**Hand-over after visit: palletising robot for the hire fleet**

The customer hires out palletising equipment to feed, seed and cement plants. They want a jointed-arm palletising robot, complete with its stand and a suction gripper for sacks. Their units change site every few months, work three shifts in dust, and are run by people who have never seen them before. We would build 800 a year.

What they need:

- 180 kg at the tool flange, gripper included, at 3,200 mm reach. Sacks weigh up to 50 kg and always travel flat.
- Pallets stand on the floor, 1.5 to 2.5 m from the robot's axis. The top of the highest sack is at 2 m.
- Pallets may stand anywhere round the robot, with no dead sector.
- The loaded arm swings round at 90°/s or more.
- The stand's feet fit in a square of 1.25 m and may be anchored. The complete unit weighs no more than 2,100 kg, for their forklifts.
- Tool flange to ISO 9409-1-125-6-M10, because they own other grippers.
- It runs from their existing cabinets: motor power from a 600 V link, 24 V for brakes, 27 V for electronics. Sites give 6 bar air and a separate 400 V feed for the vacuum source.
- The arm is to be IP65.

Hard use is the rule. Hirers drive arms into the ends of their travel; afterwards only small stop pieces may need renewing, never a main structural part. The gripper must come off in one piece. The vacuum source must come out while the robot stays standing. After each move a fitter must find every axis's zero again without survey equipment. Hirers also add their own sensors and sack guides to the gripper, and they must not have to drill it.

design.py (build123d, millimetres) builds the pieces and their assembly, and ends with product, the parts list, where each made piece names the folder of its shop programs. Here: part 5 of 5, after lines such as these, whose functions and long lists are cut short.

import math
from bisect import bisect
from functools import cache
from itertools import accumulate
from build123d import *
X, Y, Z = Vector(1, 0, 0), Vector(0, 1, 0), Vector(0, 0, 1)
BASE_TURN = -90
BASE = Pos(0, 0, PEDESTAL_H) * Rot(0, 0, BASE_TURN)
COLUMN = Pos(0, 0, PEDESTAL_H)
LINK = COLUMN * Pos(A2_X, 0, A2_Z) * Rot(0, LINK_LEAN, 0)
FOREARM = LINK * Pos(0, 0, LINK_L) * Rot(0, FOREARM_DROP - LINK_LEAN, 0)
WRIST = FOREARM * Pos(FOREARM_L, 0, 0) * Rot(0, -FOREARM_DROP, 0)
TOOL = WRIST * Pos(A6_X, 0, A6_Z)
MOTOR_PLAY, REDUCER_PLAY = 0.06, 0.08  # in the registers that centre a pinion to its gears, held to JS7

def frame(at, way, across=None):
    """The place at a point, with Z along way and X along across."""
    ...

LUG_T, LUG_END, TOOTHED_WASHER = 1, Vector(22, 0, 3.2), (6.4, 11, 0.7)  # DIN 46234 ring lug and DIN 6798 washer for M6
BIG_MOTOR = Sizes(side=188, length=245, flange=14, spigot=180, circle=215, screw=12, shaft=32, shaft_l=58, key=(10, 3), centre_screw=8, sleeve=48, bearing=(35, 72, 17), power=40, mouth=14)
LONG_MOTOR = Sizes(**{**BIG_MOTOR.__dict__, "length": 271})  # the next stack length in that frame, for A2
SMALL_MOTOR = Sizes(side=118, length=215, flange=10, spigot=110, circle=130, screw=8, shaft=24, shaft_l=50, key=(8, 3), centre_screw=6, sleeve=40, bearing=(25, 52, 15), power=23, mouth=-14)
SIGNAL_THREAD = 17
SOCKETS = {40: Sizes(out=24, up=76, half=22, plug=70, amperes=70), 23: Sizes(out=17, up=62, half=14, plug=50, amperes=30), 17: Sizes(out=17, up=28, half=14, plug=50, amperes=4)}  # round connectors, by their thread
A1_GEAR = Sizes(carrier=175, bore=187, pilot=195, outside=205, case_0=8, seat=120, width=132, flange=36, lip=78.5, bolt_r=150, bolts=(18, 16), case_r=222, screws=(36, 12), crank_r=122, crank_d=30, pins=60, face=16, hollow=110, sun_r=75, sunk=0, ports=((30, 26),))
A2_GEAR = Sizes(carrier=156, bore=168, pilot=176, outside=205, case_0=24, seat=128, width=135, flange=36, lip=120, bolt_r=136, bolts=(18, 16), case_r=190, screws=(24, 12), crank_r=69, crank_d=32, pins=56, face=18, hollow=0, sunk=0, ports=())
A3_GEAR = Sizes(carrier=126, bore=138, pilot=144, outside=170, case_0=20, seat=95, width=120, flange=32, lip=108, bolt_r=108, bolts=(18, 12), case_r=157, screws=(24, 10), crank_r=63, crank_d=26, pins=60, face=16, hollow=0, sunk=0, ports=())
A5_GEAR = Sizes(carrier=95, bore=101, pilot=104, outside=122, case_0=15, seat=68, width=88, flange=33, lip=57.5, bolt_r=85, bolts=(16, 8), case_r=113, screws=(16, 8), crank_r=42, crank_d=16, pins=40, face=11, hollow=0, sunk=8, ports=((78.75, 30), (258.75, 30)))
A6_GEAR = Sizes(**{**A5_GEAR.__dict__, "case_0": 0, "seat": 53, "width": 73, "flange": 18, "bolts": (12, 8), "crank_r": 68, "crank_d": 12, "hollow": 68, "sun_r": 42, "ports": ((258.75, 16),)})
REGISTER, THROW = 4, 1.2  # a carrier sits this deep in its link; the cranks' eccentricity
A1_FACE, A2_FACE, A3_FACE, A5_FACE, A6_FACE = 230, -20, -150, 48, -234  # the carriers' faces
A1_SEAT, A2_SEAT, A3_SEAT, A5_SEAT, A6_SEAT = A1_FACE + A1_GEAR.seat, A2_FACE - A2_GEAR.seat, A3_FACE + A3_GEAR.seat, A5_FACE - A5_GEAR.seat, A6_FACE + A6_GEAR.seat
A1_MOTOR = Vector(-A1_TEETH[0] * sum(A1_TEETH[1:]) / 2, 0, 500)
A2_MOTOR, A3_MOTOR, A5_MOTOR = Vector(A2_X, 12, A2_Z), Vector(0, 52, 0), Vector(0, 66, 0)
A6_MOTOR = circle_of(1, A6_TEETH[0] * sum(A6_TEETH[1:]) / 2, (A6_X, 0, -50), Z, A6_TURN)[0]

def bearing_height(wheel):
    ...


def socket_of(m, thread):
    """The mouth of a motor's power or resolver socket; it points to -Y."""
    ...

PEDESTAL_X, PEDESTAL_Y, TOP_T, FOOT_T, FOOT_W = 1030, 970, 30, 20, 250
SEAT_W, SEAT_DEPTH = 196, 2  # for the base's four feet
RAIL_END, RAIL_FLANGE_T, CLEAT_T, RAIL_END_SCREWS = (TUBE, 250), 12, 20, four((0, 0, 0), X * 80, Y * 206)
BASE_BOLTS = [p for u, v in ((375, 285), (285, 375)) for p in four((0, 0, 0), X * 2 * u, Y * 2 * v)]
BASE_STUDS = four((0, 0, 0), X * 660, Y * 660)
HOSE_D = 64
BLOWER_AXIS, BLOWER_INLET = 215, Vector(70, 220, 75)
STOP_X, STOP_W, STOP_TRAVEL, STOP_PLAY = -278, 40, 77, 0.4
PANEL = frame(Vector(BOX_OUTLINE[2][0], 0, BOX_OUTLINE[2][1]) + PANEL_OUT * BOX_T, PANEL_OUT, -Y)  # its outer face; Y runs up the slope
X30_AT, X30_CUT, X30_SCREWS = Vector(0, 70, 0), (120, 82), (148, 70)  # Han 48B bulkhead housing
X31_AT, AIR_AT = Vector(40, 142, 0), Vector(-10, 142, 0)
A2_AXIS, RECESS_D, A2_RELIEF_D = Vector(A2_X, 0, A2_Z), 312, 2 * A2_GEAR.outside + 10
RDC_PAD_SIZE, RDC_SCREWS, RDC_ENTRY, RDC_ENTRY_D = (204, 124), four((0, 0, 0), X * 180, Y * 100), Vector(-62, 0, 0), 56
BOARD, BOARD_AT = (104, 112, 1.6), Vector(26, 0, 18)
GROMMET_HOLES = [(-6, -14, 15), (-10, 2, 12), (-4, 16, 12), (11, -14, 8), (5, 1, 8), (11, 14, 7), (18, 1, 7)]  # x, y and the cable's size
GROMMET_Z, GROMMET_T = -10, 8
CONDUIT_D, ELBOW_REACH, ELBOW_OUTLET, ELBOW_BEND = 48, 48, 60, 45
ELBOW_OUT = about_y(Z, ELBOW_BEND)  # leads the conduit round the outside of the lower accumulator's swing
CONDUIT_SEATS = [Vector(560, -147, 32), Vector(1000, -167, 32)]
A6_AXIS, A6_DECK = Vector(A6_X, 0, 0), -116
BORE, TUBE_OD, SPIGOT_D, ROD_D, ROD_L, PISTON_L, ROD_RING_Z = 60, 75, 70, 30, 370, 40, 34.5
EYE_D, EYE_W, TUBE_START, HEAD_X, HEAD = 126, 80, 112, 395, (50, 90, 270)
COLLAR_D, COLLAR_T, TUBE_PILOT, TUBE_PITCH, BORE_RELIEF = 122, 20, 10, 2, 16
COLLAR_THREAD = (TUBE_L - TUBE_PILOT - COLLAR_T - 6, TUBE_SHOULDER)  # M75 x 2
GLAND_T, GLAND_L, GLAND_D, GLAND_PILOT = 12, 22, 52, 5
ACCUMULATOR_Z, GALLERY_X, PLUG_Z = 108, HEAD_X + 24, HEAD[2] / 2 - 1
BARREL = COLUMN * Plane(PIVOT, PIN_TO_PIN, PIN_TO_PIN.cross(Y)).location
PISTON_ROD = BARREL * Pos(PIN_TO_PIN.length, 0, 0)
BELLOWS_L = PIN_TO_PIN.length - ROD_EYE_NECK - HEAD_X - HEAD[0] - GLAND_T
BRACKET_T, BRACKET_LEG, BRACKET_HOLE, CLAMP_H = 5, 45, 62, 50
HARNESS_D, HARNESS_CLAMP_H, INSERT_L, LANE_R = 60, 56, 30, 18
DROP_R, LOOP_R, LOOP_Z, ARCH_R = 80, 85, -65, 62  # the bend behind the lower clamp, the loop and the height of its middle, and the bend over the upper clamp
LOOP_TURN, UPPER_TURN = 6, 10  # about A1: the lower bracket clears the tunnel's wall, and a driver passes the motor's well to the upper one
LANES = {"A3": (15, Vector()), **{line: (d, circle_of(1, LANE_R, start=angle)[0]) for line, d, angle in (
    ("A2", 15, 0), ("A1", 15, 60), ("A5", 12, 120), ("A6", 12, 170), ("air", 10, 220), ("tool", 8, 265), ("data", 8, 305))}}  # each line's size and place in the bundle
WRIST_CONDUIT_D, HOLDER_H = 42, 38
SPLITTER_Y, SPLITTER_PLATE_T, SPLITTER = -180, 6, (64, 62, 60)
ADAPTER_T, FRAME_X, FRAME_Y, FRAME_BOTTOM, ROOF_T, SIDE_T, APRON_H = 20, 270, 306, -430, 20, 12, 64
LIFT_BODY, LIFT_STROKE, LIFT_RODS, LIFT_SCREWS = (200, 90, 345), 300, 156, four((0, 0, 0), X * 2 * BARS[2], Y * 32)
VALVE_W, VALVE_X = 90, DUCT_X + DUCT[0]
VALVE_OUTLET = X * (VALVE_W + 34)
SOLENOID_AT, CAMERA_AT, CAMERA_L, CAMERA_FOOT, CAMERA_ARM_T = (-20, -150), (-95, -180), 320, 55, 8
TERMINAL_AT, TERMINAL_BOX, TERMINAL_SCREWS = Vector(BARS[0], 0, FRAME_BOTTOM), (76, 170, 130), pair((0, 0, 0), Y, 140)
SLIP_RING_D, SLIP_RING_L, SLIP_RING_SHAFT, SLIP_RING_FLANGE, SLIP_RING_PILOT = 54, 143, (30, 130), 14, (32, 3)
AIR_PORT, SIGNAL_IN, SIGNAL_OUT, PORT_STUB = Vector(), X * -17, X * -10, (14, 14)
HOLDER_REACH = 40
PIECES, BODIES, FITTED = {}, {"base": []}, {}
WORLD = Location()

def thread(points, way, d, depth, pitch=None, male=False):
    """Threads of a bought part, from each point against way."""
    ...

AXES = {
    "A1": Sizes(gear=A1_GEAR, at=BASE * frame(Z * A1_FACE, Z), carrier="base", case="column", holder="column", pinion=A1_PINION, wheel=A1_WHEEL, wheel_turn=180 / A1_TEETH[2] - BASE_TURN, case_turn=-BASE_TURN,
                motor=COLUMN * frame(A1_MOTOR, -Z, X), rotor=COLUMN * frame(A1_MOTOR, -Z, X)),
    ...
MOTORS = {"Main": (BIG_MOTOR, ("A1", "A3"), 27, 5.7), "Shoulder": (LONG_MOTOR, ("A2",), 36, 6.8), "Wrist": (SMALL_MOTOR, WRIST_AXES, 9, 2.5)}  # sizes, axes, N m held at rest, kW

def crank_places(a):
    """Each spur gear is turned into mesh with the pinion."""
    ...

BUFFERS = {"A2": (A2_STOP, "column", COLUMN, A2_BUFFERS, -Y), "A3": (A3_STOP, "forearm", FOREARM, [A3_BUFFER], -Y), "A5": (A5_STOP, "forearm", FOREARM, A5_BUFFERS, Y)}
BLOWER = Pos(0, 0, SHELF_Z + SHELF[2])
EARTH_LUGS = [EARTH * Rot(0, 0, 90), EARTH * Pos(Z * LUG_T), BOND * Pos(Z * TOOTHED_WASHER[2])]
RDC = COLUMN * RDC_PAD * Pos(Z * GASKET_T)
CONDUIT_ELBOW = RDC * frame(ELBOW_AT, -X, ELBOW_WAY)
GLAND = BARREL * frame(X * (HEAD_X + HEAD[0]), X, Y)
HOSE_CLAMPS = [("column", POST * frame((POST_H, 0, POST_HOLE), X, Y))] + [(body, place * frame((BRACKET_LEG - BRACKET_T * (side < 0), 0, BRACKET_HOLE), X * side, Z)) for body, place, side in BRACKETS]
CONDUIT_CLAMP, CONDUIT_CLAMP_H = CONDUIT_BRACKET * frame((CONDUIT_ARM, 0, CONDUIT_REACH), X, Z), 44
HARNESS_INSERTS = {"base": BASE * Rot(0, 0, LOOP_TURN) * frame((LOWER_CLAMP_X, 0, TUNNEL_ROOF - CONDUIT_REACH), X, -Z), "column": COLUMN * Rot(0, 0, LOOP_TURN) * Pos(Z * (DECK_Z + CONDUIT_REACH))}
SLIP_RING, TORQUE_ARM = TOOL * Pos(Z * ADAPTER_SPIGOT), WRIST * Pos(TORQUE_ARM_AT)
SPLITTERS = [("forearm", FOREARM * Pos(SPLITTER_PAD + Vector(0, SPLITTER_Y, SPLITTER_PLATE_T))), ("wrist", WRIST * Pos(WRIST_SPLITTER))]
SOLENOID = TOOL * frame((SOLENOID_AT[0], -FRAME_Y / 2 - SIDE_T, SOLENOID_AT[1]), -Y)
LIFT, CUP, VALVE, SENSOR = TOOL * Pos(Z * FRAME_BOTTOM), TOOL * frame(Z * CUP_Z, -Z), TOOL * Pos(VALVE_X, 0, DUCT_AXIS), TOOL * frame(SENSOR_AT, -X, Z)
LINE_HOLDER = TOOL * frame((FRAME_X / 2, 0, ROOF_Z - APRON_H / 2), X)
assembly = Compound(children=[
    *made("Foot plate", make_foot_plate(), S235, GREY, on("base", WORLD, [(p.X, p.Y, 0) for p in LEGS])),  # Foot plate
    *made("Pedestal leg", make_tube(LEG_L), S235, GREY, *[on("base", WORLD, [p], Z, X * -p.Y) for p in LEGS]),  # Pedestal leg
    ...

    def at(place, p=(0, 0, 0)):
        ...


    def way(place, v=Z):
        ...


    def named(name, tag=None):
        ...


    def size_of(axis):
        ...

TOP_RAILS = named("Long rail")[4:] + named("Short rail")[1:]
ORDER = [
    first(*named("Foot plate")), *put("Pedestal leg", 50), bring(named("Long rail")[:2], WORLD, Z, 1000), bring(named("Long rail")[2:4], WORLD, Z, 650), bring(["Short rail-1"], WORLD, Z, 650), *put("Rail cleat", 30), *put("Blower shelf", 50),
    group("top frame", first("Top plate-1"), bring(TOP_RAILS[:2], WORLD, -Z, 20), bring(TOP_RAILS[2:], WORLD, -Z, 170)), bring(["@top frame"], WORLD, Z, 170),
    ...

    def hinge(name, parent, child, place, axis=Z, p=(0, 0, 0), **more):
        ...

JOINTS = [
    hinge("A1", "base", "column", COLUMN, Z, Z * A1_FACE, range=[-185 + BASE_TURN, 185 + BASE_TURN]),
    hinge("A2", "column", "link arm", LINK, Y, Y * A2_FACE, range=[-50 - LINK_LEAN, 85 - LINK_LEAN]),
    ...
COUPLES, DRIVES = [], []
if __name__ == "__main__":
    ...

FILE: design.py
    for axis, speed in zip(AXES, (105, 107, 114, 170, 240)):
        a, joint = AXES[axis], next(j for j in JOINTS if j["name"] == axis)
        g, first_stage, forward = a.gear, a.pinion.teeth[2] / a.pinion.teeth[1], 1 if joint["moves"] == a.case else -1
        spin = lambda name, parent, place, p=(0, 0, 0): {**hinge(name, parent, name, place, p=p), "axis": joint["axis"]}
        rotor, stator = (named(f"{size_of(axis)} motor {part}", axis)[0] for part in ("rotor", "stator"))
        JOINTS.append(spin(f"{axis} rotor", a.holder, a.rotor, Z * -12))
        if a.wheel:
            second_stage = (g.crank_r - g.sun_r) / g.sun_r * g.pins + 1
            JOINTS.append(spin(f"{axis} input", a.case, a.at, Z * (bearing_height(a.wheel) + 5)))
            COUPLES += [{"follows": f"{axis} input", "drive": axis, "ratio": -forward * second_stage, "between": [f"{axis} reducer input shaft-1", f"{axis} reducer {'case' if forward > 0 else 'carrier'}-1"], "unit": True},
                        {"follows": f"{axis} rotor", "drive": f"{axis} input", "ratio": -first_stage, "between": [f"{axis} pinion-1", f"{axis} centre gear-1"]}]
        else:
            second_stage = g.pins
            first_stage += (a.holder == a.case) / g.pins  # a motor that rides on the case turns once more
            for k, place in enumerate(crank_places(a), 1):
                JOINTS.append(spin(f"{axis} crank {k}", a.carrier, place, Z * g.flange))
                COUPLES.append({"follows": f"{axis} crank {k}", "drive": axis, "ratio": forward * g.pins, "between": [f"{axis} reducer crank-{k}", f"{axis} reducer {'case' if forward > 0 else 'carrier'}-1"], "unit": True})
            COUPLES.append({"follows": f"{axis} rotor", "drive": f"{axis} crank 1", "ratio": -first_stage, "between": [f"{axis} pinion-1", f"{axis} reducer crank-1"]})
        rated = round(0.85 * MOTORS[size_of(axis)][2] * first_stage * second_stage, -1)  # the gearing passes 85 per cent; the amplifiers allow twice the current for a peak
        DRIVES.append({"joint": axis, "by": [stator, rotor], "rated": rated, "peak": 2 * rated, "speed": speed, "brake": True})
    DRIVES.append({"joint": "lift", "by": ["Lift cylinder body-1", "Lift cylinder slide-1"], "rated": 1400, "peak": 1570, "speed": 400})

    WELDS = [[f"Foot plate-{k}", f"Pedestal leg-{k}"] for k in range(1, 5)] + [["Top plate-1", f"Pedestal leg-{k}"] for k in range(1, 5)]
    WELDS += [[f"Long rail-{k + 1}", f"Pedestal leg-{k % 2 + leg}"] for k in range(6) for leg in (1, 3)] + [[f"Short rail-{k}", f"Pedestal leg-{k % 2 * 2 + leg}"] for k in range(1, 4) for leg in (1, 2)]
    WELDS += [["Top plate-1", rail] for rail in TOP_RAILS] + [["Blower shelf-1", rail] for rail in named("Long rail")[:2]]
    WELDS += [["Connector panel-1", cheek] for cheek in named("Panel cheek")] + [["Cylinder tube-1", "Cylinder eye-1"]]
    WELDS += [[f"Rail cleat-{k}", f"Pedestal leg-{k}"] for k in (1, 2)] + [["Service rail-1", flange] for flange in named("Rail flange")]
    PRESSED = [*([nut, "Connector panel-1"] for nut in named("Socket nut") + named("Earth nut")), *([pin, "Top plate-1"] for pin in named("Base pin") + named("Sword pin")), *([pin, "Link arm-1"] for pin in named("Link dowel") + named("Link sword pin")), *([cap, "Forearm-1"] for cap in named("Sealing cap")), ["Cable grommet-1", "Column-1"], ["Edge grommet-1", "Column-1"],
               ["Torque arm bush-1", "Torque arm-1"], ["Slip ring housing-1", "Torque arm bush-1"],
               ["A1 tube seal-1", "Column-1"], ["A1 centre bearing inner ring-1", "A1 reducer input shaft-1"],
               ["A6 tube seal-1", "Swing frame-1"], ["A6 centre bearing inner ring-1", "A6 reducer input shaft-1"],
               ["Pivot bearing outer ring-1", "Cylinder eye-1"], ["Crank bearing outer ring-1", "Rod eye-1"], ["Guide bush-1", "Gland-1"], ["Rod wiper-1", "Gland-1"], ["Rod bellows-1", "Gland-1"],
               *([pin, "Base frame-1"] for pin in named("Stop dowel")), *zip(named("Stop cap"), named("Crush tube")), *([pin, "Tool adapter-1"] for pin in named("Adapter dowel") + named("Tool sword pin")),
               *([post, "Column-1" if axis == "A2" else "Forearm-1"] for axis in BUFFERS for post in named(f"{axis} buffer post"))]
    GLUED = [["Cup lip-1", "Suction cup-1"], ["A1 centre bearing outer ring-1", "Column-1"], ["A6 centre bearing outer ring-1", "Swing frame-1"],
             *([sleeve, post] for axis in BUFFERS for sleeve, post in zip(named(f"{axis} buffer sleeve"), named(f"{axis} buffer post")))]
    CLAMPED = [["Hose cuff-1", "Blower-1"], ["Hose cuff-2", "Vacuum valve-1"], *zip(named("Harness clamp"), named("Harness clamp insert"))]

    PIECES["Top plate"]["threads"] = thread([p + Z * (TOP_T - SEAT_DEPTH) for p in BASE_BOLTS + BASE_STUDS], Z, 24, TOP_T - SEAT_DEPTH)
    PIECES["Rail cleat"]["threads"] = thread([p + Z * CLEAT_T for p in RAIL_END_SCREWS], Z, 12, CLEAT_T)
    PIECES["Cylinder tube"]["threads"] = thread([Z * COLLAR_THREAD[1]], Z, TUBE_OD, COLLAR_THREAD[1] - COLLAR_THREAD[0], TUBE_PITCH, True)
    PIECES["Cylinder collar"]["threads"] = thread([Z * COLLAR_T], Z, TUBE_OD, COLLAR_T, TUBE_PITCH)

    # ------------------------------------------------------------ cables and hoses
    def via(body, place, *points):
        return [(body, (place * Pos(p)).position, None) for p in points]

    def held(body, place, p, heading):
        return [(body, (place * Pos(p)).position, Vector(way(place, heading)))]

    def headed(*runs):
        """Where no heading is given, a cable heads from the point before to the point after."""
        spots = [spot for run in runs for spot in run]
        points = [spots[0][1], *(p for _, p, _ in spots), spots[-1][1]]
        return [(body, p, (heading or (p - a).normalized() + (b - p).normalized()).normalized()) for (body, p, heading), a, b in zip(spots, points, points[2:])]

    def cable(d, finish, *runs):
        return {"d": d, "finish": finish, "through": [[body, [round(c, 1) for c in p], [round(c, 3) for c in heading]] for body, p, heading in headed(*runs)]}

    def into_plug(axis, power):
        a = AXES[axis]
        d = a.pinion.motor.power if power else SIGNAL_THREAD
        return held(a.holder, a.motor, socket_of(a.pinion.motor, d) - Y * SOCKETS[d].plug, Y)

    def round_bend(body, place, lane, centre, angle):
        """A line of a bundle that leaves place along Z and curves round that centre."""
        return [spot for turn in range(0, angle + 1, 30) for swing in [Location((0, 0, 0), Z.cross(centre), turn)] for spot in held(body, place * Pos(centre) * swing, lane - centre, Z)]

    def up_a1(socket, line, arch=0):
        """From a socket of the panel through the lower clamp, round the loop, up the axis, through the upper clamp, and that far over it."""
        lane, face, (lower, upper) = LANES[line][1], Z * INSERT_L / 2, HARNESS_INSERTS.values()
        foot = BASE * Rot(0, 0, LOOP_TURN) * Pos(Z * LOOP_Z)
        lay = Z + Z.cross(lane) * (math.radians(-BASE_TURN) / (upper.position - face - foot.position).length)
        over_sill = ((BASE * PANEL * Pos(socket)).position + (lower * Pos(lane - face)).position) / 2 + Z * 6
        return (held("base", BASE * PANEL, socket, -Z) + via("base", WORLD, over_sill) + held("base", lower, lane - face, Z)
                + round_bend("base", lower * Pos(face), lane, X * DROP_R, 90) + round_bend("base", foot * frame(X * -2 * LOOP_R, -Z, -X), lane, X * -LOOP_R, 150)
                + held("base", foot, lane, lay) + held("column", upper, lane - face, lay) + round_bend("column", upper * Pos(face), lane, Y * ARCH_R, arch))

    def to_box(lane, height):
        """Past the A1 motor, down the outrigger and into the resolver box."""
        return via("column", COLUMN, (-146, 126 + 0.3 * lane, height), (-245, 106 + 0.6 * lane, height + 13), (-295, 22, height + 72 + lane), (-314, -62, 527 + lane))

    def in_grommet(hole, heading=Z):
        return held("column", RDC, RDC_ENTRY + Vector(*GROMMET_HOLES[hole][:2], GROMMET_Z), heading)

    def in_conduit(u, v):
        """Through the elbow and the conduit to the forearm, that far off their middle."""
        return held("column", CONDUIT_ELBOW, (u, v, 4), Z) + [spot for body, p, heading in CONDUIT for spot in held(body, frame(p, heading, Y), (u, v, 0), Z)]

    def into_slip_ring(port):
        return held("wrist", SLIP_RING, port + Z * (SLIP_RING_L + PORT_STUB[1]), -Z)

    def from_slip_ring(port):
        return held("tool", SLIP_RING, port - Z * SLIP_RING_PILOT[1], -Z) + held("tool", TOOL, port - Z * ADAPTER_T, -Z)

    def on_board(u, v):
        return held("column", RDC, BOARD_AT + Vector(u, v, 12), X)

    def on_conduit(share):
        """A spot on the conduit, counted in its spans, and the side on which the air line is tied to it."""
        k, t = int(share), share % 1
        (body, p, a), (other, q, b) = CONDUIT[k:k + 2]
        span = Edge.make_spline([p, q], [a * (q - p).length, b * (q - p).length], parameters=[0, 1], scale=False)
        heading, out = span % t, Vector(0.2 * share - 0.2, -1, 0.5 - 0.35 * share) if share < 4 else Vector(way(LINK, X))
        return body if t < 0.5 else other, span @ t, heading, (out - heading * out.dot(heading)).normalized()

    def tied(*shares):
        return [(body, p + side * (CONDUIT_D / 2 + 5), heading) for body, p, heading, side in map(on_conduit, shares)]

    def cable_tie(share):
        body, p, heading, side = on_conduit(share)
        return cable(3, "white plastic", *(held(body, frame(p + side * 5, heading, side) * Rot(0, 0, turn), X * (CONDUIT_D / 2 + 6.5), Y) for turn in range(0, 361, 60)))

    def coil(start, end, radius, turns):
        """A coiled line from the gripper's frame down to its lift."""
        spots = [(k / (4 * turns), 90 * k) for k in range(4 * turns + 1)]
        return [spot for t, turn in spots for spot in via("tool" if t <= 0.5 else "lift", TOOL * Pos(Vector(start) * (1 - t) + Vector(end) * t) * Rot(0, 0, turn), X * radius)]

    FOREARM_SPLITTER, WRIST_SPLITTER_AT = (place for _, place in SPLITTERS)
    POWER, SIGNAL, AIR, CORRUGATED, EARTH_WIRE = "#1d1d1f rubber", "#1d1d1f rubber", "#1546c8 plastic", "#141416 plastic", "#8cb81e plastic"
    X30_IN = X30_AT - Z * 16
    CONDUIT = headed(held("column", CONDUIT_ELBOW, Z * ELBOW_REACH + ELBOW_OUT * (ELBOW_OUTLET - 20), ELBOW_OUT), via("column", COLUMN, (-220, -335, 438)), held("column", CONDUIT_CLAMP, Z * CONDUIT_CLAMP_H, Y), via("column", COLUMN, (170, -309, 421), (369, -266, 488)),
                     via("link arm", LINK, (63, -267, -21), (10, -300, 300), (0, -305, 750), (0, -262, 1100), (5, -278, 1300)), via("forearm", FOREARM, (80, -272, 125)), held("forearm", FOREARM_SPLITTER, (-SPLITTER[0] / 2, 0, 36), X))

    # Supply, all from the cabinet, which is left out and holds the fuses, the servo amplifiers, the brake outputs and the stop circuit:
    #   motor power   X30, three phases and earth from a 600 V link: 19 A (38 A peak) to A1 and A3 and 26 A (52 A peak) to A2 on 4 x 4 mm2; 7 A (13 A peak) to A5 and A6 on 4 x 1.5 mm2
    #                 X30's modules and the M40 plugs of A1 to A3 bear 70 A, the splitters 57 A, and the M23 plugs of A5 and A6 30 A
    #   earth         X30 to the panel's earth screw, and from there to the base casting, on 6 mm2; each motor has its own core
    #   brakes        X30, 24 V, 1.1 A for each of A1 to A3 and 0.6 A for A5 and A6, on a pair in the power cable; they close when the stop button drops the contactors
    #   electronics   X31, 27 V, 0.5 A and the data pair to the resolver board, which has its own fuse, and feeds and reads the five resolvers and winding sensors
    #   tool          X31, 24 V, 2 A and the field bus, on a cable of its own that passes the resolver board, through the conduits and the slip ring in A6 (5 A) to the terminal box: solenoid valves, vacuum switch and camera
    #   air           6 bar from the inlet through the rotary union in A6 to the solenoid valves, which work the lift cylinder and the vacuum valve
    #   vacuum        from the blower, which has its own 400 V, 6.5 A feed, earth and motor protection switch in the plant
    # The seven cables that cross A1 are PUR robot cable rated for 360 degrees of twist a metre either way, and the air line is polyurethane. Between the two clamps they are greased and not tied.
    # The slip ring's two leads end in keyed plugs, at the wrist's splitter and at the terminal box.
    # The vacuum hose is a ribbed suction hose. It has 980 between its clamps at the elbow and 870 at the wrist, enough for the whole of A3 and A5. With it fitted, the cell's program keeps A6 within 180 degrees either way.
    # Sacks are taken and set down with the lift run out, so that the hose's loop hangs above the cup. The coiled line is 1,200 long and the switch's cable 710, for the lift's whole stroke.
    CABLES = [
        cable(15, POWER, up_a1(X30_IN + X * -40, "A1"), via("column", COLUMN, (14, 17, 591), (73, 26, 663), (78, 69, 695), (41, 109, 699), (-15, 106, 680)), into_plug("A1", True)),
        cable(15, POWER, up_a1(X30_IN, "A2"), via("column", COLUMN, (44, 17, 606), (128, 65, 602), (211, 115, 601), (242, 189, 575)), into_plug("A2", True)),
        cable(15, POWER, up_a1(X30_IN + X * 40, "A3", 180), to_box(0, 452), in_grommet(0), in_conduit(-11, 0)),
        cable(12, POWER, up_a1(X30_IN + X * -20, "A5", 180), to_box(15, 452), in_grommet(1), in_conduit(-1, -12)),
        cable(12, POWER, up_a1(X30_IN + X * 20, "A6", 180), to_box(0, 468), in_grommet(2), in_conduit(-1, 12)),
        cable(8, SIGNAL, up_a1(X31_AT + Vector(-4, 0, -14), "data", 180), to_box(15, 468), in_grommet(3), on_board(-44, -40)),
        cable(8, SIGNAL, up_a1(X31_AT + Vector(4, 0, -14), "tool", 180), to_box(7, 480), in_grommet(4), in_conduit(7, -4)),
        cable(10, AIR, up_a1(AIR_AT - Z * 12, "air"), via("column", COLUMN, (-8, -45, 625), (-10, -85, 680), (-60, -150, 720), (-200, -165, 715), (-310, -178, 690), (-340, -180, 560), (-360, -220, 500)),
              tied(0.5, 1, 1.5), via("column", COLUMN, (-20, -384, 420)), tied(2.6, 3, 3.5, 4, 4.5, 5, 6, 7, 8, 9), via("forearm", FOREARM, (140, -280, 90)), held("forearm", FOREARM_SPLITTER, (-SPLITTER[0] / 2, -19, 10), X)),
        *[cable_tie(share) for share in (0.5, 1, 1.5, 2.6, 3, 3.5, 4, 4.5)],
        cable(7, SIGNAL, held("column", RDC, BOARD_AT + Vector(-44, 40, 12), -X), in_grommet(5, -Z), via("column", COLUMN, (-300, -50, 548), (-282, 60, 570), (-222, 108, 596), (-170, 102, 660), (-100, 112, 712)), into_plug("A1", False)),
        cable(7, SIGNAL, held("column", RDC, BOARD_AT + Vector(-44, 20, 12), -X), in_grommet(6, -Z), via("column", COLUMN, (-300, -40, 538), (-282, 70, 540), (-200, 112, 500), (-85, 100, 530), (150, 108, 596), (222, 124, 622), (226, 215, 600)), into_plug("A2", False)),
        cable(9, SIGNAL, held("column", RDC, BOARD_AT + Vector(-44, -4, 12), -X), in_conduit(7, 5)),
        cable(CONDUIT_D, CORRUGATED, CONDUIT),
        cable(15, POWER, held("forearm", FOREARM_SPLITTER, (-14, SPLITTER[1] / 2, 34), Y), via("forearm", FOREARM, (272, -40, 200), (261, 81, 130), (247, 164, -58), (169, 208, -116)), into_plug("A3", True)),
        cable(7, SIGNAL, held("forearm", FOREARM_SPLITTER, (14, SPLITTER[1] / 2, 34), Y), via("forearm", FOREARM, (292, -40, 200), (280, 80, 130), (232, 190, -40), (160, 260, -130)), into_plug("A3", False)),
        cable(WRIST_CONDUIT_D, CORRUGATED, held("forearm", FOREARM_SPLITTER, (SPLITTER[0] / 2, 0, 30), X), via("forearm", FOREARM, (364, -213, 175)), *(held("forearm", FOREARM, p - Y * HOLDER_H, X) for p in CONDUIT_SEATS),
              via("forearm", FOREARM, (1180, -198, 85)), via("wrist", WRIST, (140, -130, 84)), held("wrist", WRIST_SPLITTER_AT, Z * SPLITTER[2], -Z)),
        cable(12, POWER, held("wrist", WRIST_SPLITTER_AT, (-18, SPLITTER[1] / 2, 44), Y), via("wrist", WRIST, (186, 20, -5), (176, 130, 50), (130, 205, 74)), into_plug("A5", True)),
        cable(7, SIGNAL, held("wrist", WRIST_SPLITTER_AT, (-5, SPLITTER[1] / 2, 44), Y), via("wrist", WRIST, (200, 20, -5), (190, 140, 50), (135, 238, 74)), into_plug("A5", False)),
        cable(12, POWER, held("wrist", WRIST_SPLITTER_AT, (8, SPLITTER[1] / 2, 44), Y), via("wrist", WRIST, (212, -13, -16), (218, 22, 70)), into_plug("A6", True)),
        cable(7, SIGNAL, held("wrist", WRIST_SPLITTER_AT, (20, SPLITTER[1] / 2, 44), Y), via("wrist", WRIST, (226, -25, -10), (222, 10, 100)), into_plug("A6", False)),
        cable(8, SIGNAL, held("wrist", WRIST_SPLITTER_AT, (SPLITTER[0] / 2, 16, 44), X), via("wrist", WRIST, (264, -67, -55), (265, -13, -62)), into_slip_ring(SIGNAL_IN)),
        cable(8, SIGNAL, from_slip_ring(SIGNAL_OUT), via("tool", TOOL, (-49, -58, -86), (-110, -66, -200)), held("tool", TOOL, TERMINAL_AT + Vector(0, -50, TERMINAL_BOX[2]), -Z)),
        cable(8, AIR, held("wrist", WRIST_SPLITTER_AT, (SPLITTER[0] / 2, -4, 44), X), via("wrist", WRIST, (272, -77, -55), (279, -13, -62)), into_slip_ring(AIR_PORT)),
        cable(8, AIR, from_slip_ring(AIR_PORT), via("tool", TOOL, (-20, -70, -77), (-123, -107, -128), (-165, -164, -121), (-123, -193, -134)), held("tool", SOLENOID, (-55, 14, 18), X)),
        *[cable(8, AIR, held("tool", SOLENOID, (x, -26, 18), -Y), via("tool", TOOL, (x - 60, -186, z), (-160, -160, z - 10), (-150, -90, z + 10)), held("tool", TOOL, (-LIFT_BODY[0] / 2, -20, port), X)) for x, z, port in ((-30, -225, -150), (-10, -255, -280))],
        cable(6, AIR, held("tool", SOLENOID, (55, 0, 18), X), via("tool", TOOL, (130, -184, -120), (176, -110, -40), (175, -30, -22)), held("tool", LINE_HOLDER, (0, 14, HOLDER_REACH), -Y)),
        cable(6, "#e8501a plastic", held("tool", LINE_HOLDER, (0, -14, HOLDER_REACH), -Y), coil((190, 10, -130), (224, 0, -340), 22, 8), held("lift", VALVE, (VALVE_W / 2, 0, 130), -Z)),
        cable(5, SIGNAL, held("tool", TOOL, TERMINAL_AT + Vector(-20, -70, TERMINAL_BOX[2]), Z), via("tool", TOOL, (-170, -140, -200), (-130, -182, -165)), held("tool", SOLENOID, (-55, -12, 18), X)),
        cable(6, SIGNAL, held("tool", TOOL, TERMINAL_AT + Vector(0, 50, TERMINAL_BOX[2]), Z), via("tool", TOOL, (-160, 120, -235), (-165, 210, -215)), held("tool", TOOL, (CAMERA_AT[0] - 32, 290, CAMERA_AT[1] - 31), X)),
        cable(10, SIGNAL, held("tool", TOOL, TERMINAL_AT + Vector(-20, 0, TERMINAL_BOX[2]), Z), via("tool", TOOL, (-207, 0, -255), (-261, 0, -295), (-255, 0, -470), (-272, -14, -619), (-220, -8, -646)), via("lift", TOOL, (-165, 0, -573)), held("lift", SENSOR, Z * 24, -Z)),
        cable(HOSE_D, "#d9b996 plastic", held("base", BLOWER, BLOWER_INLET, Y), via("base", WORLD, (70, 500, 332), (20, 830, 200), (170, 1130, 70), (490, 1090, 200), (490, 810, 630), (300, 690, 1200)), via("column", COLUMN, (90, 620, 440), (-150, 550, 630), (-235, 440, 820)),
              held(*HOSE_CLAMPS[0], Z * CLAMP_H, -Y), via("column", COLUMN, (-245, -30, 931), (-148, -330, 780), (113, -449, 607)), via("link arm", LINK, (-28, -463, 8)), *(held(*clamp, Z * CLAMP_H, -Y) for clamp in HOSE_CLAMPS[1:3]),
              via("link arm", LINK, (70, -413, 1265)), via("forearm", FOREARM, (135, -380, 75), (290, -285, 140), (555, -230, -20)), held(*HOSE_CLAMPS[3], Z * CLAMP_H, Y), via("forearm", FOREARM, (1035, -355, -95)), via("wrist", WRIST, (180, -230, -145)), held(*HOSE_CLAMPS[4], Z * CLAMP_H, -Y),
              via("tool", TOOL, (245, -235, -115), (470, -232, -400), (700, -167, -593), (770, -33, -725), (720, 110, -730)), via("lift", TOOL, (590, 150, -635)), held("lift", VALVE, VALVE_OUTLET, -X)),
        cable(5, EARTH_WIRE, held("base", BASE * PANEL, X30_IN + Vector(-52, 30, 0), -Z), via("base", BASE * PANEL, (-54, 116, -34)), held("base", EARTH_LUGS[0], LUG_END, -X)),
        cable(5, EARTH_WIRE, held("base", EARTH_LUGS[1], LUG_END, X), via("base", BASE, (-413, -35, 233), (-387, 39, 222), (-387, 42, 256)), held("base", EARTH_LUGS[2], LUG_END, -X)),
    ]

    CLOSE_REGISTERS = {  # they centre a pinion to its gears: mouth, way out, size
        "Column": [(Z * A1_SEAT, -Z, 2 * A1_GEAR.pilot + REDUCER_PLAY), (A1_MOTOR, Z, BIG_MOTOR.spigot + MOTOR_PLAY),
                   (A2_AXIS + Y * (A2_FACE - REGISTER), -Y, 2 * A2_GEAR.carrier + REDUCER_PLAY), (A2_MOTOR, Y, LONG_MOTOR.spigot + MOTOR_PLAY)],
        "Forearm": [(Y * A3_SEAT, -Y, 2 * A3_GEAR.pilot + REDUCER_PLAY), (A3_MOTOR, Y, BIG_MOTOR.spigot + MOTOR_PLAY)],
        "Swing frame": [(Y * (A5_FACE - REGISTER), -Y, 2 * A5_GEAR.carrier + REDUCER_PLAY), (A5_MOTOR, Y, SMALL_MOTOR.spigot + MOTOR_PLAY),
                        (A6_AXIS + Z * A6_SEAT, -Z, 2 * A6_GEAR.pilot + REDUCER_PLAY), (A6_MOTOR, Z, SMALL_MOTOR.spigot + MOTOR_PLAY)],
    }

    product = {
        "name": "Five-axis palletising robot, 180 kg, with sack gripper and pedestal",
        "yearly": 800,
        "pieces": PIECES,
        "bodies": BODIES,
        "joins": [[*two, how] for pairs, how in ((WELDS, "weld"), (PRESSED, "press"), (GLUED, "glue"), (CLAMPED, "clamp")) for two in pairs],
        "joints": JOINTS,
        "loops": [{"between": ["rod", "link arm"], "at": at(PISTON_ROD), "axis": way(PISTON_ROD, Y)}],
        "stops": [{"joint": "trailing stop", "at": end * STOP_TRAVEL, "between": ["Stop pin-1", cap]} for end, cap in zip((-1, 1), named("Stop cap"))],
        # The bellows is fast at both ends, and opens and shuts with the rod.
        "springs": [{"copy": "Rod bellows-1", "from": ["barrel", at(GLAND, Z * GLAND_T)], "to": ["rod", at(GLAND, Z * (GLAND_T + BELLOWS_L))]}],
        "couples": COUPLES,
        "followers": [{"joint": "trailing stop", "between": ["Stop pin-1", "Notched ring-1"], "pushed": True}],
        "drives": DRIVES,
        "tools": [{"on": "Tool flange-1", "at": at(TOOL), "payload_kg": 180}],  # the gripper counts toward it
        "cables": CABLES,
        "order": ORDER,
        # The stop's dowels share a blow along their own line, so both are round: their holes get their last cut through rail and base frame together.
        "tolerances": {"together": [[f"{name} stop rail", "Base frame"] for name in ("Lower", "Upper")],
                       **{name: {"features": [{"at": at(WORLD, mouth - way * (REGISTER - 1)), "d": d, "size": "JS7"} for mouth, way, d in seats]} for name, seats in CLOSE_REGISTERS.items()}},
        "show": [{"move": {"A1": -60, "A2": 55, "A3": -5, "A5": -50, "A6": 60}, "seconds": 1.5}, {"move": {"lift": LIFT_STROKE}, "seconds": 0.8}, {"move": {"lift": 0}, "seconds": 0.8},
                 {"move": {"A1": -20, "A2": 10, "A3": -5, "A5": -5, "A6": 0}, "seconds": 1}, {"move": {"A1": 70, "A2": 40, "A3": 10, "A5": -50, "A6": -90}, "seconds": 1.4},
                 {"move": {"A1": 0, "A2": 0, "A3": 0, "A5": 0, "A6": 0}, "seconds": 1.4}],
        # It works behind a fence, anchored to the floor; the cell's program keeps the gripper clear of the arm and the column.
        "stands": False,
        "mounted": named("Foot plate"),
        # The robot weighs 1,098 kg; pedestal, blower and gripper are estimated at 650, 45 and 55 kg. The counterbalance reaches 265 bar when it is hot.
        "spec": {"grams": 1848000, "mates": [["Tool flange-1", "PCD 125"]], "loads": [{"in": "Cylinder tube-1", "bar": 265}, {"on": "Suction cup-1", "newtons": 750, "way": [0, 0, -1]}],
                 "flows": [{"of": "air", "bar": 0.2, "in": at(CUP, Z * -4), "out": at(VALVE, VALVE_OUTLET - X * 5), "bore": 45},
                           {"of": "oil", "bar": 265, "in": at(BARREL, (HEAD_X - 20, 0, 22)), "out": at(BARREL, (HEAD_X - 60, 0, ACCUMULATOR_Z)), "bore": 7}]},
    }
